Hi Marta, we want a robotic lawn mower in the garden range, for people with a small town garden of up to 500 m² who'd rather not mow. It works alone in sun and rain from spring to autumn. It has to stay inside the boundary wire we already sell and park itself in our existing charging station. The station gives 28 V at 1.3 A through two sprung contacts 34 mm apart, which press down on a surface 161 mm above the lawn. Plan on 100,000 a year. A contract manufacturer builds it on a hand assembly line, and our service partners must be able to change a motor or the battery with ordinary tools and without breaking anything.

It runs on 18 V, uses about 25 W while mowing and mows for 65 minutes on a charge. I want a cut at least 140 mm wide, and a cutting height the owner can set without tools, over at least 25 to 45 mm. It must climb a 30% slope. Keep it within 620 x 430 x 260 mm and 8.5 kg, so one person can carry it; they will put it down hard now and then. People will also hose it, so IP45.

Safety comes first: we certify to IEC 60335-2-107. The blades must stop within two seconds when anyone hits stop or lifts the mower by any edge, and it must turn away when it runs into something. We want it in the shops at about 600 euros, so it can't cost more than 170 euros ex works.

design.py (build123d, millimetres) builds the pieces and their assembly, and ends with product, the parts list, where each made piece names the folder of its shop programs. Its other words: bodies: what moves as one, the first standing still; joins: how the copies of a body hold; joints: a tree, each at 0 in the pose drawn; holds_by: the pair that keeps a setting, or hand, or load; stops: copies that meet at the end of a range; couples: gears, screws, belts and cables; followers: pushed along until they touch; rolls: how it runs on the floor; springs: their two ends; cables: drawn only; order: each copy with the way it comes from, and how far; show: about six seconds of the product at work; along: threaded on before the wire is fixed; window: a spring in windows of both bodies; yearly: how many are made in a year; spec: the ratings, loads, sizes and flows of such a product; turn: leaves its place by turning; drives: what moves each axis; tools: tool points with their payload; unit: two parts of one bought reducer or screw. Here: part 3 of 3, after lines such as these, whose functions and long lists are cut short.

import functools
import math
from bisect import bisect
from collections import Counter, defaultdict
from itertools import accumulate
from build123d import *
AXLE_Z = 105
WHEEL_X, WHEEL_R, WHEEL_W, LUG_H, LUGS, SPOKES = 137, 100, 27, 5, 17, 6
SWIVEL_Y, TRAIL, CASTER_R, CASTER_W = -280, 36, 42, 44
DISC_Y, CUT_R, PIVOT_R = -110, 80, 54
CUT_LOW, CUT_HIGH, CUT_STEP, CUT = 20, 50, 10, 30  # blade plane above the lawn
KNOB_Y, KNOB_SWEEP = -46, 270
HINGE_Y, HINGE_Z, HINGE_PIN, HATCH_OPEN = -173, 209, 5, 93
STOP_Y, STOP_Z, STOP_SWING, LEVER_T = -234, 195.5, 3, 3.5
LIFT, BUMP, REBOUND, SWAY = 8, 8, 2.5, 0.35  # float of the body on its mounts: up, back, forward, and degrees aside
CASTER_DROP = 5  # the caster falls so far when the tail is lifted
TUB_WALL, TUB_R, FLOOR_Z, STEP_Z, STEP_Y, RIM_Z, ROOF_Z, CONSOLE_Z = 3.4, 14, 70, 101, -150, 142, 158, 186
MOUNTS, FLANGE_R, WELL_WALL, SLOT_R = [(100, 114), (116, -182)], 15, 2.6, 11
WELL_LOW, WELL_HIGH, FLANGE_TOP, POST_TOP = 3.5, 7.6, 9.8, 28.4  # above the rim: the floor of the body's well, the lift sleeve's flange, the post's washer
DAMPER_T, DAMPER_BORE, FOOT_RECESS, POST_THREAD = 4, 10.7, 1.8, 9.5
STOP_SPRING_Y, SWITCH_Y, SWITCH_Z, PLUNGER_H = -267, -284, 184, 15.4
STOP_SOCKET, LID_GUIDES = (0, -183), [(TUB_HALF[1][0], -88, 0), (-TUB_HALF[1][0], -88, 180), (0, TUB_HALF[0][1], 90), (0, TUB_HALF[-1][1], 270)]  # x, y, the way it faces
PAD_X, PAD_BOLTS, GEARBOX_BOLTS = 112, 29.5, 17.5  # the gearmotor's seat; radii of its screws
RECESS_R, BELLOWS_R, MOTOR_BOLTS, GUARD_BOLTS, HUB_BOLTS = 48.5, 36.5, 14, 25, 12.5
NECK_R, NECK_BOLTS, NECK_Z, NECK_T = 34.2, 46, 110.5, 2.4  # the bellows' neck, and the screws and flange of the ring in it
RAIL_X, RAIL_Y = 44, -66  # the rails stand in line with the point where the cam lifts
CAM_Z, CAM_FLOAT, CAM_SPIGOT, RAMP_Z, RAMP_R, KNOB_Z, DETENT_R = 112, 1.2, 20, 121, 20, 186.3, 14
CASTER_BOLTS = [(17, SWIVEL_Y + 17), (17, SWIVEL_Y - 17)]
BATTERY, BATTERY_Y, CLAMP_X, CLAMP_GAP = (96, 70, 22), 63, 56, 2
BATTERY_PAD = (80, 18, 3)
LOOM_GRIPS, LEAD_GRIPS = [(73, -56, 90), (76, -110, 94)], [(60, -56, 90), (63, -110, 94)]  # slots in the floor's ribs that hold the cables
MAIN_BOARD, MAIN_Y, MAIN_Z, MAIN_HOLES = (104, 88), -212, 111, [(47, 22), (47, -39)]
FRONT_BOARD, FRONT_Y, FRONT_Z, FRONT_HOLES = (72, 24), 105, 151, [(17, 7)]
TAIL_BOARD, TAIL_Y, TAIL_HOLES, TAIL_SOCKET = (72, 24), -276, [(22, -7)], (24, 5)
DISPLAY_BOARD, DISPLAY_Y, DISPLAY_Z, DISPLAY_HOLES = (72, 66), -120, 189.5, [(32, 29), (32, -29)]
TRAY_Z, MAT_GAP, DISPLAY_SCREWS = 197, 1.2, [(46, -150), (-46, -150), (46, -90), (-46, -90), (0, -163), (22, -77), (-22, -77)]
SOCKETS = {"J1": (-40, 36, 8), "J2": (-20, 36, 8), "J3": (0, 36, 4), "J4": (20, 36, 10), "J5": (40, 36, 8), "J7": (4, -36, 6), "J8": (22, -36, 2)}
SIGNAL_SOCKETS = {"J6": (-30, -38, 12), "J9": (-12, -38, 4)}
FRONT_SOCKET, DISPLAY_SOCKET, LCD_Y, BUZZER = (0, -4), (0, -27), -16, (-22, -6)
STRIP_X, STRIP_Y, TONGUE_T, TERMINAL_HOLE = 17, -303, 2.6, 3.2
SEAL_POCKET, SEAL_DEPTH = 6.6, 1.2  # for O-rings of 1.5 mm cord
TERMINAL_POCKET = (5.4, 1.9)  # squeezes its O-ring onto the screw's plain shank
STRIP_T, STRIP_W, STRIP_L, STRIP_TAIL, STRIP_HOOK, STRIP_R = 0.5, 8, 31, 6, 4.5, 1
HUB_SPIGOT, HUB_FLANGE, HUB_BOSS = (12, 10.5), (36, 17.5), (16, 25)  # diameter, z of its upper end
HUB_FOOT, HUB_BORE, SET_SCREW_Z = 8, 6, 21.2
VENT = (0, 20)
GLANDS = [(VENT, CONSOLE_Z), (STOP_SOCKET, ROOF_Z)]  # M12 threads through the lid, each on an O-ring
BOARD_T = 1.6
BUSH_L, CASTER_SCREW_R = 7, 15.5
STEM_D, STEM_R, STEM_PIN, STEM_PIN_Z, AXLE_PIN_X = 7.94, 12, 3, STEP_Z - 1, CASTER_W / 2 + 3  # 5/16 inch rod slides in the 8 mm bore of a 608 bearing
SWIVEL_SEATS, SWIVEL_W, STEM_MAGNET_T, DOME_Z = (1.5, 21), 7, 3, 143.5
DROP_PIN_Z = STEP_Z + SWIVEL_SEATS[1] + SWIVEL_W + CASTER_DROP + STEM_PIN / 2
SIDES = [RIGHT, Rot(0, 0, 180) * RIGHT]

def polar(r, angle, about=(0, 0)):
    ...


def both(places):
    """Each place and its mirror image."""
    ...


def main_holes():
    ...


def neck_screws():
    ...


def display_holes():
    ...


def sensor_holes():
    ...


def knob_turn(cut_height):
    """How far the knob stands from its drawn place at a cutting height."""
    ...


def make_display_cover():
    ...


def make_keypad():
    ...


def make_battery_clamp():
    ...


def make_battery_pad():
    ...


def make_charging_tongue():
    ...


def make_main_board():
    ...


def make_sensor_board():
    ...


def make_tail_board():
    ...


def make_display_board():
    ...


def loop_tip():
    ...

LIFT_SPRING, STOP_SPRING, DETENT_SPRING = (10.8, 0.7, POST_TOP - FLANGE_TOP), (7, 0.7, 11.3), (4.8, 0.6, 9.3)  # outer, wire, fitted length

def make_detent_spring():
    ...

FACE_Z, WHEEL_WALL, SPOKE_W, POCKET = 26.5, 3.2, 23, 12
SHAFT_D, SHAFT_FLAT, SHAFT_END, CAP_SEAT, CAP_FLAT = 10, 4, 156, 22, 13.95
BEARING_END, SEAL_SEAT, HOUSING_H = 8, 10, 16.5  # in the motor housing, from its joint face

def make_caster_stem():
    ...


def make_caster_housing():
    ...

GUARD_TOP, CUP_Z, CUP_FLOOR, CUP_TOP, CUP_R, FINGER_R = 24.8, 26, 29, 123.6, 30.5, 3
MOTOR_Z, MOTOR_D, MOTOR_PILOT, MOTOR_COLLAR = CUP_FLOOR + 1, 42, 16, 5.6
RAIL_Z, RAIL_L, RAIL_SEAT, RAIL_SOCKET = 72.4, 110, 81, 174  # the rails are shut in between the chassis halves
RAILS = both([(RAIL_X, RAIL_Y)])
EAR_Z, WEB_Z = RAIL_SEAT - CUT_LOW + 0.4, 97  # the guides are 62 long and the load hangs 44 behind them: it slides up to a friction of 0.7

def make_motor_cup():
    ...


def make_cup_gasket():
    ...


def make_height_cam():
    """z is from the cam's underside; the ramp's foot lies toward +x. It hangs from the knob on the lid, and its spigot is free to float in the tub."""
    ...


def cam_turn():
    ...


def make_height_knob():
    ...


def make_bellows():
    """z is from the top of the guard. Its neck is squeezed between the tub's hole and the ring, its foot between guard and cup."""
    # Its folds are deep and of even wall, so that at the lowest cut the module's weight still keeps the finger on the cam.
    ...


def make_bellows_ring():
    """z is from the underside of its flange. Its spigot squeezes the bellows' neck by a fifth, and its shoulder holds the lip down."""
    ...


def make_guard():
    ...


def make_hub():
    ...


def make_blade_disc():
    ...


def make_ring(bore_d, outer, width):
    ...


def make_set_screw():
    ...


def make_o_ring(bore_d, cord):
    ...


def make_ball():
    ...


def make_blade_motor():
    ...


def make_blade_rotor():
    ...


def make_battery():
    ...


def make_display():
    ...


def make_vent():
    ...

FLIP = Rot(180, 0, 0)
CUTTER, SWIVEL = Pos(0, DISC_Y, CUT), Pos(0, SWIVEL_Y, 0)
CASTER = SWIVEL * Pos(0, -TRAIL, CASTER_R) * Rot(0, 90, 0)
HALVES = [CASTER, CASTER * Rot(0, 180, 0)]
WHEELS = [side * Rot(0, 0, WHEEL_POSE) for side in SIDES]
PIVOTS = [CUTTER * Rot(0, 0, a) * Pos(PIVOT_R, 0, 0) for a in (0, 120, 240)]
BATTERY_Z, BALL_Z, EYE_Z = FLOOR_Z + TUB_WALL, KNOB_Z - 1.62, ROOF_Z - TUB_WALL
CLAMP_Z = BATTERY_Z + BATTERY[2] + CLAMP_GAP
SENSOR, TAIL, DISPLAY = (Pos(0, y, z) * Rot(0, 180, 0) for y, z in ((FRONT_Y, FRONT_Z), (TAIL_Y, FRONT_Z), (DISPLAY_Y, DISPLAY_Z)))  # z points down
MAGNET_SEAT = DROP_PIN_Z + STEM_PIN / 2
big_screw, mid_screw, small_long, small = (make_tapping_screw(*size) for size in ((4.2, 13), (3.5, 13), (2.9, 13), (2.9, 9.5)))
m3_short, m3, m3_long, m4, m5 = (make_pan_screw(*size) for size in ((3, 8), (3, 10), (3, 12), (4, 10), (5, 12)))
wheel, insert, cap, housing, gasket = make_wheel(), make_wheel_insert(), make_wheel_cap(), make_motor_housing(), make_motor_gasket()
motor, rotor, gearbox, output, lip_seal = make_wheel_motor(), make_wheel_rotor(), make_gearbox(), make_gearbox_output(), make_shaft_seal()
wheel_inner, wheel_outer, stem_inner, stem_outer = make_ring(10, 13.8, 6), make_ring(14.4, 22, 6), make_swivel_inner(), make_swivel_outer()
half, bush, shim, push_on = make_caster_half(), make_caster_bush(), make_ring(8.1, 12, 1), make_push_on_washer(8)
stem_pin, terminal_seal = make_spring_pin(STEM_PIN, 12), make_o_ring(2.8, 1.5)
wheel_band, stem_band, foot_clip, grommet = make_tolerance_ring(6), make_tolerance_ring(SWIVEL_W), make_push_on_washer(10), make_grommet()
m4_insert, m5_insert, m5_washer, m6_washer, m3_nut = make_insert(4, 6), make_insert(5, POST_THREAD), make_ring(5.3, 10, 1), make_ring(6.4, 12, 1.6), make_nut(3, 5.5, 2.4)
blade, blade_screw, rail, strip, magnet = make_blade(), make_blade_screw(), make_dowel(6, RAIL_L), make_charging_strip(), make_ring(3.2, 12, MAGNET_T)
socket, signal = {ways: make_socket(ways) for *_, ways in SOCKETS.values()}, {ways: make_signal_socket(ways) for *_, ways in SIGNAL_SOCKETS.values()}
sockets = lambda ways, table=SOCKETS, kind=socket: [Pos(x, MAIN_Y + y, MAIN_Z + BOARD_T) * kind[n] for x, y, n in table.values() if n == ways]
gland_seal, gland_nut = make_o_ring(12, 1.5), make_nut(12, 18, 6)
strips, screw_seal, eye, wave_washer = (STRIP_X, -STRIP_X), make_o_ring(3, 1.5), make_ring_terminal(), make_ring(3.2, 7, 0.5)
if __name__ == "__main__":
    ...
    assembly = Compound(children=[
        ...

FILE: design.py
        *[side * Pos(0, 0, PAD_X) * gasket for side in SIDES],  # Motor gasket
        *[side * Pos(0, 0, PAD_X + 1) * housing for side in SIDES],  # Motor housing
        *[side * Pos(0, 0, PAD_X + 3) * wheel_band for side in SIDES],  # Wheel tolerance ring
        *[side * Pos(0, 0, PAD_X + 3) * wheel_outer for side in SIDES],  # Wheel bearing outer
        *[side * Pos(0, 0, PAD_X + 3) * wheel_inner for side in SIDES],  # Wheel bearing inner
        *[side * Pos(0, 0, PAD_X + 1 + SEAL_SEAT) * lip_seal for side in SIDES],  # Shaft seal
        *[side * Pos(*polar(GEARBOX_BOLTS, a), PAD_X + 1 + SEAL_DEPTH / 2) * screw_seal for side in SIDES for a in (30, 150, 270)],  # Gearbox screw seal
        *[side * Pos(*polar(GEARBOX_BOLTS, a), PAD_X + 4.5) * m3 for side in SIDES for a in (30, 150, 270)],  # Gearbox screw
        *[side * Pos(*polar(PAD_BOLTS, a), PAD_X + 4.5) * big_screw for side in SIDES for a in (90, 210, 330)],  # Housing screw
        *[place * Pos(0, 0, WHEEL_X) * wheel for place in WHEELS],  # Wheel
        *[place * Pos(0, 0, WHEEL_X + FACE_Z) * insert for place in WHEELS],  # Wheel insert
        *[place * Pos(0, 0, SHAFT_END + 3) * m5_washer for place in WHEELS],  # Wheel washer
        *[place * Pos(0, 0, SHAFT_END + 4) * m5 for place in WHEELS],  # Wheel screw
        *[place * Pos(0, 0, WHEEL_X + CAP_SEAT) * cap for place in WHEELS],  # Wheel cap
        SWIVEL * Pos(0, 0, STEP_Z) * make_caster_housing(),  # Caster housing-1
        *[Pos(*at, STEP_Z - 3.4) * FLIP * mid_screw for at in both(CASTER_BOLTS)],  # Caster housing screw
        *[SWIVEL * Pos(0, 0, STEP_Z + z) * stem_band for z in SWIVEL_SEATS],  # Swivel tolerance ring
        *[SWIVEL * Pos(0, 0, STEP_Z + z) * stem_outer for z in SWIVEL_SEATS],  # Swivel bearing outer
        *[SWIVEL * Pos(0, 0, STEP_Z + z) * stem_inner for z in SWIVEL_SEATS],  # Swivel bearing inner
        SWIVEL * make_caster_stem(),  # Caster stem-1
        SWIVEL * Pos(-6, 0, STEM_PIN_Z) * Rot(0, 90, 0) * stem_pin,  # Stem pin-1
        SWIVEL * Pos(AXLE_PIN_X, 6 - TRAIL, CASTER_R) * Rot(90, 0, 0) * stem_pin,  # Stem pin-2
        SWIVEL * Pos(-6, 0, DROP_PIN_Z) * Rot(0, 90, 0) * stem_pin,  # Stem pin-3
        SWIVEL * Pos(0, 0, MAGNET_SEAT) * make_ring(8.1, 15, STEM_MAGNET_T),  # Caster magnet-1
        *[place * shim for place in (SWIVEL * Pos(0, 0, STEP_Z + 0.5), *(h * Pos(0, 0, CASTER_W / 2 + 0.5) for h in HALVES))],  # Shim
        *[place * push_on for place in (SWIVEL * Pos(0, 0, MAGNET_SEAT + STEM_MAGNET_T), HALVES[1] * Pos(0, 0, CASTER_W / 2 + 1.5))],  # Push-on washer
        *[place * half for place in HALVES],  # Caster half
        *[place * Pos(0, 0, CASTER_W / 2 - 2) * bush for place in HALVES],  # Caster bush
        *[place * Pos(*polar(CASTER_SCREW_R, a), 3) * small_long for place in HALVES for a in (45, 225)],  # Caster screw
        *[Pos(*at, RAIL_Z) * rail for at in RAILS],  # Guide rail
        CUTTER * make_motor_cup(),  # Motor cup-1
        CUTTER * Pos(0, 0, CUP_FLOOR) * make_cup_gasket(),  # Cup gasket-1
        CUTTER * make_blade_motor(),  # Blade motor-1
        CUTTER * make_blade_rotor(),  # Blade rotor-1
        *[CUTTER * Pos(*polar(MOTOR_BOLTS, a), CUP_Z) * FLIP * m3_short for a in (90, 210, 330)],  # Blade motor screw
        CUTTER * Pos(0, 0, GUARD_TOP) * make_bellows(),  # Bellows-1
        Pos(0, DISC_Y, NECK_Z) * make_bellows_ring(),  # Bellows ring-1
        *[Pos(x, DISC_Y + y, NECK_Z + NECK_T) * small for x, y in neck_screws()],  # Ring screw
        CUTTER * make_guard(),  # Disc guard-1
        *[CUTTER * Pos(*polar(GUARD_BOLTS, a), 22) * FLIP * mid_screw for a in (30, 150, 270)],  # Guard screw
        CUTTER * make_hub(),  # Hub-1
        CUTTER * Pos(7.5, 0, SET_SCREW_Z) * Rot(0, 90, 0) * make_set_screw(),  # Set screw-1
        CUTTER * make_blade_disc(),  # Blade disc-1
        *[CUTTER * Pos(*polar(HUB_BOLTS, a), 7.5) * FLIP * m4 for a in (60, 180, 300)],  # Disc screw
        *[place * Pos(0, 0, 1.2) * FLIP * m4_insert for place in PIVOTS],  # Disc insert
        *[place * Pos(0, 0, 1.2) * FLIP * blade_screw for place in PIVOTS],  # Blade screw
        *[place * blade for place in PIVOTS],  # Blade
        Pos(0, KNOB_Y, CAM_Z) * Rot(0, 0, cam_turn()) * make_height_cam(),  # Height cam-1
        Pos(0, KNOB_Y, KNOB_Z) * make_height_knob(),  # Height knob-1
        Pos(0, KNOB_Y, KNOB_Z + 7) * small,  # Knob screw-1
        Pos(0, KNOB_Y, CONSOLE_Z - 1.6) * make_o_ring(12, 2),  # Knob seal-1
        Pos(DETENT_R, KNOB_Y, 173.6) * make_detent_spring(),  # Detent spring-1
        Pos(DETENT_R, KNOB_Y, BALL_Z) * make_ball(),  # Detent ball-1
        Pos(0, BATTERY_Y, BATTERY_Z) * make_battery(),  # Battery-1
        Pos(0, BATTERY_Y - 8, CLAMP_Z - BATTERY_PAD[2]) * make_battery_pad(),  # Battery pad-1
        Pos(0, BATTERY_Y - 8, CLAMP_Z) * make_battery_clamp(),  # Battery clamp-1
        *[Pos(x, BATTERY_Y - 8, CLAMP_Z + 2.8) * mid_screw for x in (CLAMP_X, -CLAMP_X)],  # Clamp screw
        Pos(0, MAIN_Y, MAIN_Z) * make_main_board(),  # Main board-1
        *[Pos(*at, MAIN_Z + BOARD_T) * small for at in main_holes()],  # Main board screw
        *sockets(2),  # Socket 2-way
        *sockets(4),  # Socket 4-way
        *sockets(6),  # Socket 6-way
        *sockets(8),  # Socket 8-way
        *[*sockets(10), SENSOR * Pos(*FRONT_SOCKET, BOARD_T) * socket[10]],  # Socket 10-way
        *[*sockets(4, SIGNAL_SOCKETS, signal), TAIL * Pos(*TAIL_SOCKET, BOARD_T) * signal[4]],  # Signal socket 4-way
        *[*sockets(12, SIGNAL_SOCKETS, signal), DISPLAY * Pos(*DISPLAY_SOCKET) * signal[12]],  # Signal socket 12-way
        SENSOR * make_sensor_board(),  # Sensor board-1
        TAIL * make_tail_board(),  # Tail board-1
        *[Pos(*at, FRONT_Z - BOARD_T) * FLIP * small for at in sensor_holes()],  # Sensor board screw
        Pos(0, DISPLAY_Y, DISPLAY_Z) * make_display_board(),  # Display board-1
        *[Pos(*at, DISPLAY_Z + BOARD_T) * small for at in display_holes()],  # Display board screw
        Pos(0, DISPLAY_Y + LCD_Y, DISPLAY_Z + BOARD_T) * make_display(),  # Display-1
        Pos(0, DISPLAY_Y, TRAY_Z) * make_keypad(),  # Keypad-1
        Pos(0, DISPLAY_Y, TRAY_Z + MAT_GAP) * make_display_cover(),  # Display cover-1
        *[Pos(*at, TRAY_Z + MAT_GAP + 2.4) * small_long for at in DISPLAY_SCREWS],  # Display cover screw
        Pos(*VENT, CONSOLE_Z) * make_vent(),  # Vent-1
        *[Pos(*at, z - SEAL_DEPTH / 2) * gland_seal for at, z in GLANDS],  # Gland seal
        *[Pos(*at, z - TUB_WALL - 6) * gland_nut for at, z in GLANDS],  # Gland nut
        *[Pos(x, STRIP_Y, ROOF_Z - TERMINAL_POCKET[1] / 2) * terminal_seal for x in strips],  # Terminal seal
        Pos(0, 0, ROOF_Z) * make_charging_tongue(),  # Charging tongue-1
        *[Pos(x, STRIP_Y, ROOF_Z + TONGUE_T) * strip for x in strips],  # Charging strip
        *[Pos(x, STRIP_Y, ROOF_Z + TONGUE_T + STRIP_T) * m3_long for x in strips],  # Terminal screw
        *[Pos(x, STRIP_Y, EYE_Z) * eye for x in strips],  # Ring terminal
        *[Pos(x, STRIP_Y, EYE_Z - 1.3) * wave_washer for x in strips],  # Terminal washer
        *[Pos(x, STRIP_Y, EYE_Z - 3.7) * m3_nut for x in strips],  # Terminal nut
    ])


# ---------------------------------------------------------------- product
def copies(name, *numbers):
    """copies("Pin", 3) is Pin-1 to Pin-3; with two numbers, from the one to the other."""
    return [f"{name}-{k}" for k in range(numbers[0] if len(numbers) > 1 else 1, numbers[-1] + 1)]


def made(name, material, finish, **more):
    return {name: {"folder": name.lower().replace(" ", "_"), "material": material, "finish": finish, **more}}


def bought(what, *names, **more):
    return {name: {"bought": what, **more} for name in names}


def thread(male, d, pitch, at, z0, z1):
    return {"male": male, "d": d, "pitch": pitch, "from": [*at, z0], "to": [*at, z1]}


def put(names, way, travel):
    return {"put": [names] if isinstance(names, str) else names, "from": way, "travel": travel}


def first(*names):
    return {"put": list(names)}


def hinge(name, on, moves, at, axis, **more):
    return {"name": name, "type": "hinge", "on": on, "moves": moves, "at": list(at), "axis": axis, **more}


def slide(name, on, moves, at, axis, low, high, **more):
    return {"name": name, "type": "slide", "on": on, "moves": moves, "at": list(at), "axis": axis, "range": [low, high], **more}


def loom(d, finish, *points):
    return {"d": d, "finish": finish, "through": [list(p) if isinstance(p[0], str) else ["chassis", *p] for p in points]}


def plug(name, aside=0):
    x, y, _ = (SOCKETS | SIGNAL_SOCKETS)[name]
    return [x + aside, MAIN_Y + y, MAIN_Z + BOARD_T + (17 if name in SOCKETS else 7.3)], DOWN


UP, DOWN, X, Y, BACK = [0, 0, 1], [0, 0, -1], [1, 0, 0], [0, 1, 0], [0, -1, 0]
DARK, BLACK, GREY, TURQUOISE, HATCH_GREY = "#4d4e50 plastic", "#1e1e20 plastic", "#a3a8a4 plastic", "#00b4c8 plastic", "#464749 plastic"
GEARMOTOR = "planetary gearbox motor, 42 mm brushless with Hall sensors, 18 V 15 W, 75:1"
BLADE_MOTOR = "brushless motor with Hall sensors and sealed ball bearings, 42 mm, 18 V 25 W, 2700 rpm"
STOP_SWITCH = "sealed push microswitch, two normally closed contacts, 24 V 1 A, IP67, 1.2 mm to switch, 3.3 mm in all, on a lead with an M8 plug"
STAINLESS = {"material": "stainless steel 304", "finish": "stainless steel"}
SPRINGY = {"material": "stainless spring steel 301", "finish": "stainless steel"}
SWIVEL_BEARING = "sealed ball bearing 608-2RS, 8 x 22 x 7"
NAMED_SIDES = [(1, "right", 1), (2, "left", -1)]
MAIN_SOCKETS = ["Socket 2-way-1", "Socket 4-way-1", "Socket 6-way-1", *copies("Socket 8-way", 3), "Socket 10-way-1", "Signal socket 4-way-1", "Signal socket 12-way-1"]


def drive_steps(k, out):
    way, back = [out, 0, 0], [-out, 0, 0]
    three = lambda name: copies(name, 3 * k - 2, 3 * k)
    return [
        {"group": f"drive {k}", "steps": [
            first(f"Motor housing-{k}"), put(f"Wheel tolerance ring-{k}", back, 20), put([f"Wheel bearing outer-{k}", f"Wheel bearing inner-{k}"], back, 20),
            put(three("Gearbox screw seal"), back, 10), put([f"{part}-{k}" for part in ("Wheel motor", "Wheel rotor", "Gearbox", "Gearbox output")], back, 50), put(three("Gearbox screw"), way, 20),
            put(f"Shaft seal-{k}", way, 40)]},  # greased, over a sleeve that covers the shaft's flats
        put(f"Motor gasket-{k}", way, 20), put(f"@drive {k}", way, 110), put(three("Housing screw"), way, 25)]


def wheel_steps(k, out):
    way = [out, 0, 0]
    return [{"group": f"wheel {k}", "steps": [first(f"Wheel-{k}"), put(f"Wheel insert-{k}", way, 15)]}, put(f"@wheel {k}", way, 45),
            *(put(f"{part}-{k}", way, 25) for part in ("Wheel washer", "Wheel screw", "Wheel cap"))]


product = {
    "name": "Robotic lawn mower, 500 m2",
    "yearly": 100000,
    "pieces": {  # "foam" is closed-cell EPDM sponge
        **made("Body", "ASA", DARK), **made("Right wheel flap", "ASA", DARK), **made("Left wheel flap", "ASA", DARK),
        **made("Top cover", "ASA", GREY), **made("Trim", "ASA", TURQUOISE), **made("Hatch", "ASA", HATCH_GREY), **made("Rear panel", "ASA", HATCH_GREY),
        **made("Stop button", "ASA", "#ff5a0a plastic"), **made("Rear skirt", "PP", DARK),
        **made("Lower chassis", "PP-GF30", BLACK), **made("Upper chassis", "PP-GF30", BLACK), **made("Chassis seal", "foam", "black rubber"),
        **made("Display cover", "PC", "clear"), **made("Keypad", "silicone", "clear"), **made("Battery clamp", "PA6-GF30", BLACK), **made("Battery pad", "foam", "black rubber"),
        **made("Charging tongue", "PA6-GF30", BLACK), **made("Charging strip", "phosphor bronze", "nickel"),
        **made("Main board", "FR4", "green plastic"), **made("Sensor board", "FR4", "green plastic"), **made("Tail board", "FR4", "green plastic"), **made("Display board", "FR4", "green plastic"),
        **made("Damper", "rubber EPDM", "black rubber"), **made("Lift sleeve", "acetal (POM)", "white plastic"), **made("Mount foot", "acetal (POM)", "white plastic"),
        **made("Lift spring", "stainless steel 304", "stainless steel"), **made("Stop spring", "stainless steel 304", "stainless steel"), **made("Detent spring", "stainless steel 304", "stainless steel"),
        **made("Wheel", "PP-GF30", "#38393b plastic"), **made("Wheel insert", "PP", TURQUOISE), **made("Wheel cap", "PP", "#38393b plastic"),
        **made("Motor housing", "PA6-GF30", BLACK), **made("Motor gasket", "foam", "black rubber"),
        **made("Caster half", "PP", HATCH_GREY), **made("Caster bush", "PA6", HATCH_GREY), **made("Caster stem", "stainless steel 304", "stainless steel"), **made("Caster housing", "PA6-GF30", BLACK),
        **made("Motor cup", "PP-GF30", BLACK), **made("Height cam", "acetal (POM)", "white plastic"), **made("Height knob", "acetal (POM)", "#ff5a0a plastic"),
        **made("Cup gasket", "foam", "black rubber"), **made("Bellows", "rubber EPDM", "black rubber"), **made("Bellows ring", "PP-GF30", BLACK),
        **made("Disc guard", "PP", BLACK), **made("Blade disc", "PA6-GF30", BLACK), **made("Blade", "stainless steel 420", "stainless steel"),
        **made("Hub", "aluminium 6061-T6", "aluminium", threads=[*(thread(False, 4, 0.7, polar(HUB_BOLTS, a), HUB_SPIGOT[1], HUB_FLANGE[1]) for a in (60, 180, 300)), {"male": False, "d": 4, "pitch": 0.7, "from": [HUB_BOSS[0] / 2, 0, SET_SCREW_Z], "to": [HUB_BORE / 2, 0, SET_SCREW_Z]}]),
        **bought(GEARMOTOR, "Wheel motor", material="steel", finish="zinc steel", grams=240), **bought(GEARMOTOR, "Wheel rotor", material="steel", finish="steel", grams=90),
        **bought(GEARMOTOR, "Gearbox", material="steel", finish="blackened steel", grams=170, threads=[thread(False, 3, 0.5, polar(GEARBOX_BOLTS, a), PAD_X + 1, PAD_X - 7) for a in (30, 150, 270)]),
        **bought(GEARMOTOR, "Gearbox output", material="steel", finish="steel", grams=110, threads=[thread(False, 5, 0.8, (0, 0), SHAFT_END, SHAFT_END - 12)]),
        **bought(BLADE_MOTOR, "Blade motor", material="steel", finish="zinc steel", grams=300, threads=[thread(False, 3, 0.5, polar(MOTOR_BOLTS, a), MOTOR_Z, MOTOR_Z + 7) for a in (90, 210, 330)]),
        **bought(BLADE_MOTOR, "Blade rotor", material="steel", finish="steel", grams=105),
        **bought("Li-ion battery 18 V 2.1 Ah, five 18650 cells with protection and thermistor", "Battery", material="ABS", finish="#1f48c8 plastic", grams=300),
        **bought(STOP_SWITCH, "Stop switch", material="PA6", finish=BLACK, grams=7, threads=[thread(True, 10, 0.75, (0, 0), 0, 10)]), **bought(STOP_SWITCH, "Switch plunger", material="PA6", finish="red plastic", grams=1),
        **bought("graphic LCD module, 2.1 inch, 3.3 V", "Display", material="glass", finish="#7f917a plastic", grams=14),
        **{f"Socket {n}-way": {"bought": f"Micro-Fit 3.0 header with its latching plug, {n}-way, 5 A", "material": "PA6", "finish": "white plastic", "grams": n * 0.4} for n in (2, 4, 6, 8, 10)},
        **{f"Signal socket {n}-way": {"bought": f"JST GH header with its latching plug, {n}-way, 1 A", "material": "PA6", "finish": "white plastic", "grams": n * 0.05} for n in (4, 12)},
        **bought("sealed M8 panel socket with its right-angle plug, 4 pins, keyed, IP67, M12 x 1.5 mounting thread", "Stop socket", material="PA6", finish=BLACK, grams=12, threads=[thread(True, 12, 1.5, (0, 0), 0, -10)]),
        **bought("screw-in vent with ePTFE membrane, M12 x 1.5", "Vent", material="PA6", finish=GREY, grams=2, threads=[thread(True, 12, 1.5, (0, 0), 0, -10)]),
        **bought("rubber grommet, 4 mm bore, for a 6.4 mm hole in a 1.6 mm wall", "Hatch grommet", material="rubber EPDM", finish="black rubber"),
        **bought("nickel-plated NdFeB ring magnet 12 x 3.2 x 4", "Magnet", material="steel", finish="nickel", grams=3),
        **bought("nickel-plated NdFeB ring magnet 15 x 8.1 x 3", "Caster magnet", material="steel", finish="nickel", grams=3),
        **bought("tinned crimp ring terminal M3, 1.5 mm2", "Ring terminal", material="copper", finish="nickel"),
        **bought("radial shaft seal 10 x 20 x 6", "Shaft seal", material="rubber NBR", finish="black rubber", grams=3),
        **bought("BEARING 6900", "Wheel bearing outer", "Wheel bearing inner"),
        **bought("tolerance ring 22 x 6", "Wheel tolerance ring", flexible=True, **SPRINGY), **bought("tolerance ring 22 x 7", "Swivel tolerance ring", flexible=True, **SPRINGY),
        **bought(SWIVEL_BEARING, "Swivel bearing outer", material="steel", finish="steel", grams=9), **bought(SWIVEL_BEARING, "Swivel bearing inner", material="steel", finish="steel", grams=3),
        **bought("shoulder screw ISO 7379, 6 x 30, M5, with locking patch", "Mount post", threads=[thread(True, 5, 0.8, (0, 0), 0, -POST_THREAD)], **STAINLESS),
        **bought("mower blade shoulder screw M4 with locking patch", "Blade screw", threads=[thread(True, 4, 0.7, (0, 0), 0, -6)], **STAINLESS),
        **bought("pan head screw M5 x 12 with locking patch", "Wheel screw", threads=[thread(True, 5, 0.8, (0, 0), 0, -12)], **STAINLESS),
        **bought("pan head screw M3 x 12 with 5.5 mm of plain shank", "Terminal screw", threads=[thread(True, 3, 0.5, (0, 0), -5.5, -12)], **STAINLESS),
        **bought("shim washer 8 x 12 x 1", "Shim", **STAINLESS), **bought("slotted spring pin ISO 8752, 3 x 12", "Stem pin", **SPRINGY),
        **bought("push-on retaining clip for an 8 mm shaft", "Push-on washer", flexible=True, **SPRINGY), **bought("push-on retaining clip for a 10 mm shaft", "Foot clip", flexible=True, **SPRINGY),
        **bought("TAPPING 4.2x13", "Chassis screw", "Skirt screw", "Housing screw", finish="stainless steel"),
        **bought("TAPPING 3.5x13", "Caster housing screw", "Guard screw", "Clamp screw", finish="stainless steel"), **bought("TAPPING 2.9x13", "Caster screw", "Display cover screw", "Magnet screw", finish="stainless steel"),
        **bought("TAPPING 2.9x9.5", "Trim screw", "Knob screw", "Ring screw", "Main board screw", "Sensor board screw", "Display board screw", finish="stainless steel"),

        # these four carry a locking patch, which their standard names leave out
        **bought("ISO7045 M3x8", "Blade motor screw", finish="stainless steel"), **bought("ISO7045 M3x10", "Gearbox screw", finish="stainless steel"),
        **bought("ISO7045 M4x10", "Disc screw", finish="stainless steel"), **bought("ISO4026 M4x5", "Set screw", finish="stainless steel"),
        **bought("ISO4035 M10x0.75", "Switch nut", finish="stainless steel"), **bought("ISO7089 M5", "Wheel washer", finish="stainless steel"), **bought("ISO7089 M6", "Mount washer", finish="stainless steel"),
        **bought("ISO4032 M3", "Terminal nut"), **bought("DIN137 M3", "Terminal washer"), **bought("ISO4035 M12x1.5", "Gland nut"), **bought("BALL 5", "Detent ball", finish="stainless steel"),
        **bought("INSERT M4x6", "Disc insert"), **bought("INSERT M5x9.5", "Mount insert"), **bought(f"ISO2338 6x{RAIL_L}", "Guide rail"),
        **bought("ORING 12x2", "Knob seal"), **bought("ORING 2.8x1.5", "Terminal seal"), **bought("ORING 3x1.5", "Gearbox screw seal"), **bought("ORING 12x1.5", "Gland seal"),
    },
    "bodies": {
        "chassis": ["Lower chassis-1"],
        "mounts": copies("Lift sleeve", 4) + copies("Mount foot", 4) + copies("Foot clip", 4) + copies("Damper", 4),
        "body": ["Body-1", "Right wheel flap-1", "Left wheel flap-1", "Top cover-1", "Trim-1", "Rear panel-1", *copies("Trim screw", 10), *copies("Hatch grommet", 2), *copies("Magnet", 3), *copies("Magnet screw", 3),
                 "Stop switch-1", "Switch nut-1"],
        "hatch": ["Hatch-1"], "stop button": ["Stop button-1"], "switch plunger": ["Switch plunger-1"],
        **{f"{side} wheel": [f"{part}-{k}" for part in ("Wheel", "Wheel insert", "Wheel washer", "Wheel screw", "Wheel cap", "Gearbox output", "Wheel bearing inner")] for k, side, _ in NAMED_SIDES},
        **{f"{side} rotor": [f"Wheel rotor-{k}"] for k, side, _ in NAMED_SIDES},
        "swivel": copies("Swivel bearing inner", 2),
        "caster": ["Caster stem-1", "Caster magnet-1", *copies("Stem pin", 3), *copies("Shim", 3), *copies("Push-on washer", 2)],
        "caster wheel": copies("Caster half", 2) + copies("Caster bush", 2) + copies("Caster screw", 4),
        "cutting module": ["Motor cup-1", "Cup gasket-1", "Blade motor-1", "Disc guard-1", *copies("Blade motor screw", 3), *copies("Guard screw", 3)],
        "disc": ["Blade rotor-1", "Hub-1", "Set screw-1", "Blade disc-1", *copies("Disc screw", 3), *copies("Disc insert", 3), *copies("Blade screw", 3)],
        **{f"blade {k}": [f"Blade-{k}"] for k in (1, 2, 3)},
        "knob": ["Height cam-1", "Height knob-1", "Knob screw-1"], "detent": ["Detent ball-1"],
    },
    "joins": [
        ["Right wheel flap-1", "Body-1", "weld"], ["Left wheel flap-1", "Body-1", "weld"], ["Top cover-1", "Body-1", "snap"],
        *([grommet, "Top cover-1", "snap"] for grommet in copies("Hatch grommet", 2)), ["Battery pad-1", "Battery clamp-1", "glue"],
        # an ultrasonic horn melts the insert's pegs down to heads on the wheel's bosses; they are drawn as moulded
        *([f"{part}-{k}", f"Wheel-{k}", how] for k in (1, 2) for part, how in (("Wheel insert", "weld"), ("Wheel cap", "snap"))),
        # the inserts are knurled and melted in, not pressed cold
        *([insert, "Lower chassis-1", "press"] for insert in copies("Mount insert", 4)), *([insert, "Blade disc-1", "press"] for insert in copies("Disc insert", 3)),
        *([f"{part}-{k}", f"Lift sleeve-{k}", "press"] for part in ("Foot clip", "Damper") for k in (1, 2, 3, 4)),
        *([f"{a}-{k}", f"{b}-{k}", "press"] for k in (1, 2) for a, b in (
            ("Wheel tolerance ring", "Motor housing"), ("Wheel bearing outer", "Wheel tolerance ring"), ("Shaft seal", "Motor housing"), ("Swivel bearing outer", "Swivel tolerance ring"))),
        *([ring, "Caster housing-1", "press"] for ring in copies("Swivel tolerance ring", 2)),
        *([part, "Caster stem-1", "press"] for part in copies("Stem pin", 3) + copies("Push-on washer", 2)),
        # these are only push fits; shoulders, shims, clips and the upper chassis keep them in place
        *([rail, "Lower chassis-1", "press"] for rail in copies("Guide rail", 2)),
        *([f"{a}-{k}", f"{b}-{k}", "press"] for k in (1, 2) for a, b in (("Wheel bearing inner", "Gearbox output"), ("Caster bush", "Caster half"))),
        *([socket, "Main board-1", "solder"] for socket in MAIN_SOCKETS),
        ["Socket 10-way-2", "Sensor board-1", "solder"], ["Signal socket 4-way-2", "Tail board-1", "solder"], ["Signal socket 12-way-2", "Display board-1", "solder"], ["Display-1", "Display board-1", "solder"],
    ],
    "joints": [
        *(hinge(f"{side} wheel", "chassis", f"{side} wheel", (out * (PAD_X + 6), 0, AXLE_Z), [-1, 0, 0]) for _, side, out in NAMED_SIDES),
        *(hinge(f"{side} rotor", "chassis", f"{side} rotor", (out * 47, 0, AXLE_Z), [-1, 0, 0]) for _, side, out in NAMED_SIDES),
        hinge("caster swivel", "chassis", "swivel", (0, SWIVEL_Y, STEP_Z + 15), UP),
        # the greased stem slides in the bearings: off the lawn the caster falls, and takes its magnet away from the tail board
        slide("caster drop", "swivel", "caster", (0, SWIVEL_Y, STEP_Z + 15), UP, -CASTER_DROP, 0, lifted=True),
        hinge("caster wheel", "caster", "caster wheel", CASTER.position, [-1, 0, 0]),
        hinge("height knob", "chassis", "knob", (0, KNOB_Y, CONSOLE_Z - 3), UP, range=[knob_turn(CUT_HIGH), knob_turn(CUT_LOW)], holds_by=["Detent ball-1", "Height knob-1"]),
        slide("detent", "chassis", "detent", (DETENT_R, KNOB_Y, BALL_Z), UP, -1, 0),
        slide("cutting height", "chassis", "cutting module", (RAIL_X, RAIL_Y, CUT + (EAR_Z + CUP_TOP) / 2), UP, CUT_LOW - CUT, CUT_HIGH - CUT),
        hinge("blade disc", "cutting module", "disc", (0, DISC_Y, CUT + MOTOR_Z + 4), UP),
        *(hinge(f"blade {k + 1}", "disc", f"blade {k + 1}", place.position + Vector(0, 0, 0.3), UP) for k, place in enumerate(PIVOTS)),
        slide("body lift", "chassis", "mounts", (*MOUNTS[0], RIM_Z + 10), UP, 0, LIFT),
        {"name": "body bump", "type": "turn-slide", "on": "mounts", "moves": "body", "at": [*MOUNTS[1], RIM_Z + 5], "axis": Y, "about": UP,
         "range": {"slide": [-BUMP, REBOUND], "turn": [-SWAY, SWAY]}, "holds_by": ["Damper-1", "Body-1"]},
        hinge("hatch", "body", "hatch", (57, HINGE_Y, HINGE_Z), X, range=[0, HATCH_OPEN], holds_by=["Hatch-1", "Hatch grommet-1"]),
        hinge("stop button", "body", "stop button", (25.5, STOP_Y, STOP_Z), X, range=[0, STOP_SWING]),
        slide("stop switch", "body", "switch plunger", (0, SWITCH_Y, SWITCH_Z + 7), UP, -3.3, 0),
    ],
    "stops": [
        {"joint": "hatch", "at": 0, "between": ["Hatch-1", "Top cover-1"]}, {"joint": "hatch", "at": HATCH_OPEN, "between": ["Hatch-1", "Rear panel-1"]},
        {"joint": "stop button", "at": 0, "between": ["Stop button-1", "Rear panel-1"]}, {"joint": "stop button", "at": STOP_SWING, "between": ["Stop button-1", "Body-1"]},
        *({"joint": "height knob", "at": knob_turn(h), "between": ["Height knob-1", "Upper chassis-1"]} for h in (CUT_LOW, CUT_HIGH)),
        {"joint": "body lift", "at": LIFT, "between": ["Lift sleeve-1", "Mount washer-1"]},
        {"joint": "caster drop", "at": 0, "between": ["Shim-1", "Swivel bearing inner-1"]}, {"joint": "caster drop", "at": -CASTER_DROP, "between": ["Stem pin-3", "Swivel bearing inner-2"]},
    ],
    "couples": [{"follows": f"{side} rotor", "drive": f"{side} wheel", "ratio": 75, "between": [f"Wheel rotor-{k}", f"Gearbox output-{k}"], "unit": True} for k, side, _ in NAMED_SIDES],
    "followers": [
        {"joint": "cutting height", "between": ["Motor cup-1", "Height cam-1"], "toward": -1},
        {"joint": "detent", "between": ["Detent ball-1", "Height knob-1"], "toward": 1},
        {"joint": "stop switch", "between": ["Switch plunger-1", "Stop button-1"], "toward": 1},
    ],
    # 0.04 N m at 2,600 rpm through 75:1 at 70%; the disc is driven directly; all three brake electrically
    "drives": [
        *({"joint": f"{side} wheel", "by": [f"Wheel motor-{k}", f"Wheel rotor-{k}"], "rated": 2.1, "peak": 4.2, "speed": 210} for k, side, _ in NAMED_SIDES),
        {"joint": "blade disc", "by": ["Blade motor-1", "Blade rotor-1"], "rated": 0.08, "peak": 0.13, "speed": 16200},
    ],
    "tools": [{"on": "Blade disc-1", "at": [0, DISC_Y, CUT], "payload_kg": 0}],
    "rolls": {"along": Y, "wheels": [["right wheel", "Wheel-1"], ["left wheel", "Wheel-2"], ["caster wheel", "Caster half-1"]]},
    "springs": [
        *({"copy": f"Lift spring-{k + 1}", "from": ["mounts", [*at, RIM_Z + FLANGE_TOP]], "to": ["chassis", [*at, RIM_Z + POST_TOP]]} for k, at in enumerate(both(MOUNTS))),
        *({"copy": f"Damper-{k + 1}", "from": ["mounts", [x, y + 5.5, RIM_Z + 5]], "to": ["body", [x, y + loop_tip(), RIM_Z + 5]], "window": True} for k, (x, y) in enumerate(both(MOUNTS))),
        # the bellows is a seal that folds, and hardly a spring
        {"copy": "Bellows-1", "from": ["cutting module", [0, DISC_Y, CUT + GUARD_TOP]], "to": ["chassis", [0, DISC_Y, STEP_Z]]},
        {"copy": "Stop spring-1", "from": ["body", [0, STOP_SPRING_Y, 190]], "to": ["stop button", [0, STOP_SPRING_Y, 190 + STOP_SPRING[2]]]},
        {"copy": "Detent spring-1", "from": ["chassis", [DETENT_R, KNOB_Y, 173.6]], "to": ["detent", [DETENT_R, KNOB_Y, 173.6 + DETENT_SPRING[2]]]},
    ],
    # Rails: 18 V from the battery (J3: plus, thermistor and minus; fused at 5 A; 1.4 A mowing, held to 4.5 A), which reaches the three bridges only through the relay K1;
    # 28 V 1.3 A from the charging strips (J8) to the charger, and to the step-down converter, so that a flat mower wakes in its station;
    # 5 V 0.3 A from that converter for the relay and the motors' Hall sensors; 3.3 V 0.1 A for controller, loop amplifiers, the other sensors and the display.
    # The ON/OFF key (J6) turns the converter's supply on, and the controller holds it. Off, the relay is open and only the clock draws its 8 uA.
    # Left wheel: bridge U1, J1. Blade: bridge U2, J2. Right wheel: bridge U3, J5. Each loom has three phases (1.5 A peak, the blade's 2.4 A) and five Hall wires.
    # Loop coils and the Hall sensors for the nose's lift and for collision: sensor board, J4. Hall sensors for the lift of the body's tail and the caster's drop: tail board, J9.
    # Display, keys and buzzer: J6. Stop switch: through the stop socket to J7. One contact tells the controller. The other clears a latch, which only the START key sets again:
    # K1 drops, cuts the bridges off the battery and lays a resistor across them, which brakes the disc within two seconds without the controller.
    # The leads from lid to tub (J4, J6 to J9) have loops long enough to be plugged in with the lid held 120 above its seat.
    "cables": [
        *(loom(4, "blue plastic", ([out * 24, -13, AXLE_Z], [-out, 0, 0]), ([out * 11, -26, AXLE_Z], BACK), ([out * 24, -39, AXLE_Z], [out, 0, 0]), ([out * 57, -39, 100], [out, 0, -0.35]),
               *(([out * x, y, z], BACK) for x, y, z in LOOM_GRIPS), ([out * 74, -146, 122], [-out * 0.2, -0.5, 0.85]),
               ([out * 54, -170, 146], [-out * 0.9, -0.4, 0]), plug(name)) for out, name in ((1, "J5"), (-1, "J1"))),
        loom(4, "yellow plastic", ("cutting module", [0, DISC_Y - 8, CUT + MOTOR_Z + 52], UP), ("cutting module", [0, DISC_Y - 30, CUT + 103], [0, -0.95, 0.3]), ([-12, -162, 144], [-0.55, -0.8, 0.1]), plug("J2")),
        *(loom(d, colour, ([s, BATTERY_Y - 35, 85], BACK), ([12 + s, -8, 84], [0.6, -0.7, 0.2]), ([34 + s, -30, 96], [0.7, -0.7, 0]), *(([x + s, y, z], BACK) for x, y, z in LEAD_GRIPS),
               ([58 + s, -144, 120], [-0.3, -0.5, 0.8]), ([22, -160 - s, 144], [-1, -0.35, 0]), plug("J3", s))
          for s, d, colour in ((2.2, 2, "red plastic"), (0, 1.4, "white plastic"), (-2.2, 2, "black plastic"))),
        loom(3, "grey plastic", ([0, FRONT_Y - 4, FRONT_Z - BOARD_T - 17], DOWN), ([12, 84, 116], [0.7, -0.7, 0]), ([66, 56, 124], [0.5, -0.85, 0.1]), ([84, 0, 136], BACK), ([78, -100, 142], BACK),
             ([40, -163, 151], [-0.9, -0.4, 0]), plug("J4")),
        *(loom(d, colour, ([s, DISPLAY_Y + DISPLAY_SOCKET[1], DISPLAY_Z - 7.3], DOWN), ([-14, -154 - s, 166], [-0.8, -0.2, -0.5]), ([-42, -154 - s, 151], [-1, 0, -0.1]), ([-70 + s, -176, 147], [0, -1, -0.25]),
               ([-58 + s, -204, 137], [0.5, -0.85, 0]), ([-30 + s, -236, 136], BACK), plug("J6", s))
          for s, d, colour in ((3, 1.2, "red plastic"), (0, 2.5, "grey plastic"), (-3, 1.2, "black plastic"))),
        loom(3.5, "black rubber", ("body", [-7, SWITCH_Y, SWITCH_Z - 12], [-1, 0, 0]), ([-44, -254, 172], Y), ([-22, -230, 174], X), ([0, STOP_SOCKET[1] - 20, ROOF_Z + 17], Y)),
        loom(3, "white plastic", ([*STOP_SOCKET, ROOF_Z - 10], DOWN), ([13, -191, 134], [0.85, -0.5, 0]), ([48, -194, 139], X), ([62, -208, 139], BACK), ([48, -222, 139], [-1, 0, 0]),
             ([18, -222, 139], [-1, 0, 0]), ([4, -236, 142], BACK), plug("J7")),
        *(loom(1, colour, ([s - TAIL_SOCKET[0], TAIL_Y + TAIL_SOCKET[1], FRONT_Z - BOARD_T - 7.3], DOWN), ([-36, -264, 129 - s], [-0.85, 0.5, 0]), ([-48 - s, -240, 141], [0, 1, 0.3]), ([-40 - s, -206, 143], Y),
               ([-26, -193 + s, 143], X), ([-12 + s, -207, 140], BACK), ([-12 + s, -237, 133], BACK), plug("J9", s))
          for s, colour in ((1.8, "black plastic"), (0.6, "white plastic"), (-0.6, "yellow plastic"), (-1.8, "red plastic"))),
        *(loom(2, colour, ([side * STRIP_X, STRIP_Y + 12, EYE_Z - 1.8], Y), ([side * STRIP_X, -262, EYE_Z - 1.8], Y), ([22 + side * 8, -244, 146], [0.7, 0.7, -0.1]), ([46 + s, -224, 146], Y), ([46 + s, -200, 146], Y),
               ([34, -188 + s, 146], [-1, 0, 0]), ([22 - s, -200, 144], BACK), ([22 - s, -236, 141], BACK), plug("J8", -s))
          for side, s, colour in ((1, 1.2, "red plastic"), (-1, -1.2, "black plastic"))),
    ],
    "order": [
        first("Lower chassis-1"), put(copies("Mount insert", 4) + copies("Guide rail", 2), UP, 30), put("Height cam-1", UP, 60), put("Bellows-1", DOWN, 60),
        put("Bellows ring-1", UP, 50), put(copies("Ring screw", 3), UP, 40),
        {"group": "cutter", "steps": [first("Motor cup-1"), put("Cup gasket-1", UP, 100), put(["Blade motor-1", "Blade rotor-1"], UP, 110), put(copies("Blade motor screw", 3), DOWN, 20), put("Hub-1", DOWN, 25), put("Set screw-1", X, 20)]},
        put("@cutter", UP, 140), put("Disc guard-1", DOWN, 40), put(copies("Guard screw", 3), DOWN, 30),
        *(step for k, _, out in NAMED_SIDES for step in drive_steps(k, out)),
        {"group": "swivel", "steps": [
            first("Caster housing-1"),
            *(put(parts, way, 20) for k, way in ((1, DOWN), (2, UP)) for parts in (f"Swivel tolerance ring-{k}", [f"Swivel bearing outer-{k}", f"Swivel bearing inner-{k}"])),
            {"group": "stem", "steps": [first("Caster stem-1"), put("Stem pin-1", [-1, 0, 0], 15), put("Stem pin-2", Y, 15), put("Shim-1", UP, 45)]}, put("@stem", DOWN, 50),
            put("Stem pin-3", [-1, 0, 0], 15), put("Caster magnet-1", UP, 10), put("Push-on washer-1", UP, 10)]},
        put("@swivel", DOWN, 50), put(copies("Caster housing screw", 4), DOWN, 16),
        {"group": "caster wheel", "steps": [
            first("Caster half-1"), put("Caster half-2", [-1, 0, 0], 20), put(copies("Caster screw", 2), X, 35), put(copies("Caster screw", 3, 4), [-1, 0, 0], 35), put("Caster bush-1", X, 15), put("Caster bush-2", [-1, 0, 0], 15)]},
        *(put(part, [-1, 0, 0], 55) for part in ("Shim-2", "@caster wheel", "Shim-3", "Push-on washer-2")),
        put("Battery-1", UP, 80), {"group": "clamp", "steps": [first("Battery clamp-1"), put("Battery pad-1", DOWN, 15)]}, put("@clamp", UP, 60), put(copies("Clamp screw", 2), UP, 60),
        {"group": "main board", "steps": [first("Main board-1"), put(MAIN_SOCKETS, UP, 10)]},
        put("@main board", UP, 40), put(copies("Main board screw", 4), UP, 40), put("Chassis seal-1", UP, 60),
        {"group": "upper chassis", "steps": [
            first("Upper chassis-1"), put(copies("Gland seal", 2), UP, 10), put(["Vent-1", "Stop socket-1"], UP, 15), put(copies("Gland nut", 2), DOWN, 40),
            {"group": "sensor board", "steps": [first("Sensor board-1"), put("Socket 10-way-2", DOWN, 10)]}, put("@sensor board", DOWN, 30),
            {"group": "display", "steps": [first("Display board-1"), put("Display-1", UP, 10), put("Signal socket 12-way-2", DOWN, 10)]}, put("@display", UP, 25), put(copies("Display board screw", 4), UP, 20),
            put("Keypad-1", UP, 15), put("Display cover-1", UP, 15), put(copies("Display cover screw", len(DISPLAY_SCREWS)), UP, 20),
            put(copies("Terminal seal", 2), UP, 10), put("Charging tongue-1", UP, 35), put(copies("Charging strip", 2), UP, 15), put(copies("Terminal screw", 2), UP, 20),
            *(put(copies(part, 2), DOWN, 20) for part in ("Ring terminal", "Terminal washer", "Terminal nut")),
            {"group": "tail board", "steps": [first("Tail board-1"), put("Signal socket 4-way-2", DOWN, 10)]}, put("@tail board", DOWN, 30), put(copies("Sensor board screw", 4), DOWN, 20)]},
        put("@upper chassis", UP, 120), put(copies("Chassis screw", 10), UP, 30),
        *(put(part, UP, 25) for part in ("Knob seal-1", "Detent spring-1", "Detent ball-1", "Height knob-1", "Knob screw-1")),
        put("Rear skirt-1", BACK, 250), put(copies("Skirt screw", 4), UP, 30),
        *(step for k, _, out in NAMED_SIDES for step in wheel_steps(k, out)),
        {"group": "disc", "steps": [first("Blade disc-1"), put(copies("Disc insert", 3), DOWN, 12), put(copies("Blade", 3), DOWN, 10), put(copies("Blade screw", 3), DOWN, 15)]},
        put("@disc", DOWN, 25), put(copies("Disc screw", 3), DOWN, 20),
        {"group": "body", "steps": [first("Body-1"), put(["Right wheel flap-1", "Left wheel flap-1"], DOWN, 30), put(copies("Magnet", 3), DOWN, 15), put(copies("Magnet screw", 3), DOWN, 20),
                                    put(["Stop switch-1", "Switch plunger-1"], DOWN, 30), put("Switch nut-1", UP, 20),
                                    put(copies("Damper", 4), UP, 55), put(copies("Lift sleeve", 4), UP, 60), put(copies("Mount foot", 4), DOWN, 15), put(copies("Foot clip", 4), DOWN, 10)]},
        put("@body", UP, 180), *(put(copies(part, 4), UP, 60) for part in ("Lift spring", "Mount washer", "Mount post")),
        put("Stop spring-1", UP, 20), put("Stop button-1", UP, 30),
        {"group": "cover", "steps": [first("Top cover-1"), put(copies("Hatch grommet", 2), UP, 10), put("Hatch-1", UP, 25), put("Trim-1", UP, 30), put("Rear panel-1", UP, 25), put(copies("Trim screw", 10), DOWN, 20)]},
        put("@cover", UP, 60),
    ],
    "show": [
        {"move": {"hatch": 90}, "seconds": 0.8},
        {"move": {"height knob": knob_turn(CUT_HIGH)}, "seconds": 0.8},
        {"move": {"hatch": 0}, "seconds": 0.6},
        {"move": {"roll": 600, "blade disc": 2160}, "seconds": 2, "steady": True},
        {"move": {"body bump.slide": -BUMP}, "seconds": 0.2},
        {"move": {"roll": 450, "body bump.slide": 0, "caster swivel": 180, "blade disc": 3240}, "seconds": 1, "steady": True},
        {"move": {"stop button": STOP_SWING}, "seconds": 0.3},
        {"move": {"stop button": 0, "body lift": LIFT}, "seconds": 0.4},
        {"move": {"body lift": 0}, "seconds": 0.3},
    ],
    "spec": {"size": [380, 550, 230], "grams": 7300, "volts": 18, "watts": 25, "run_hours": 1.08, "ip": 45},
}
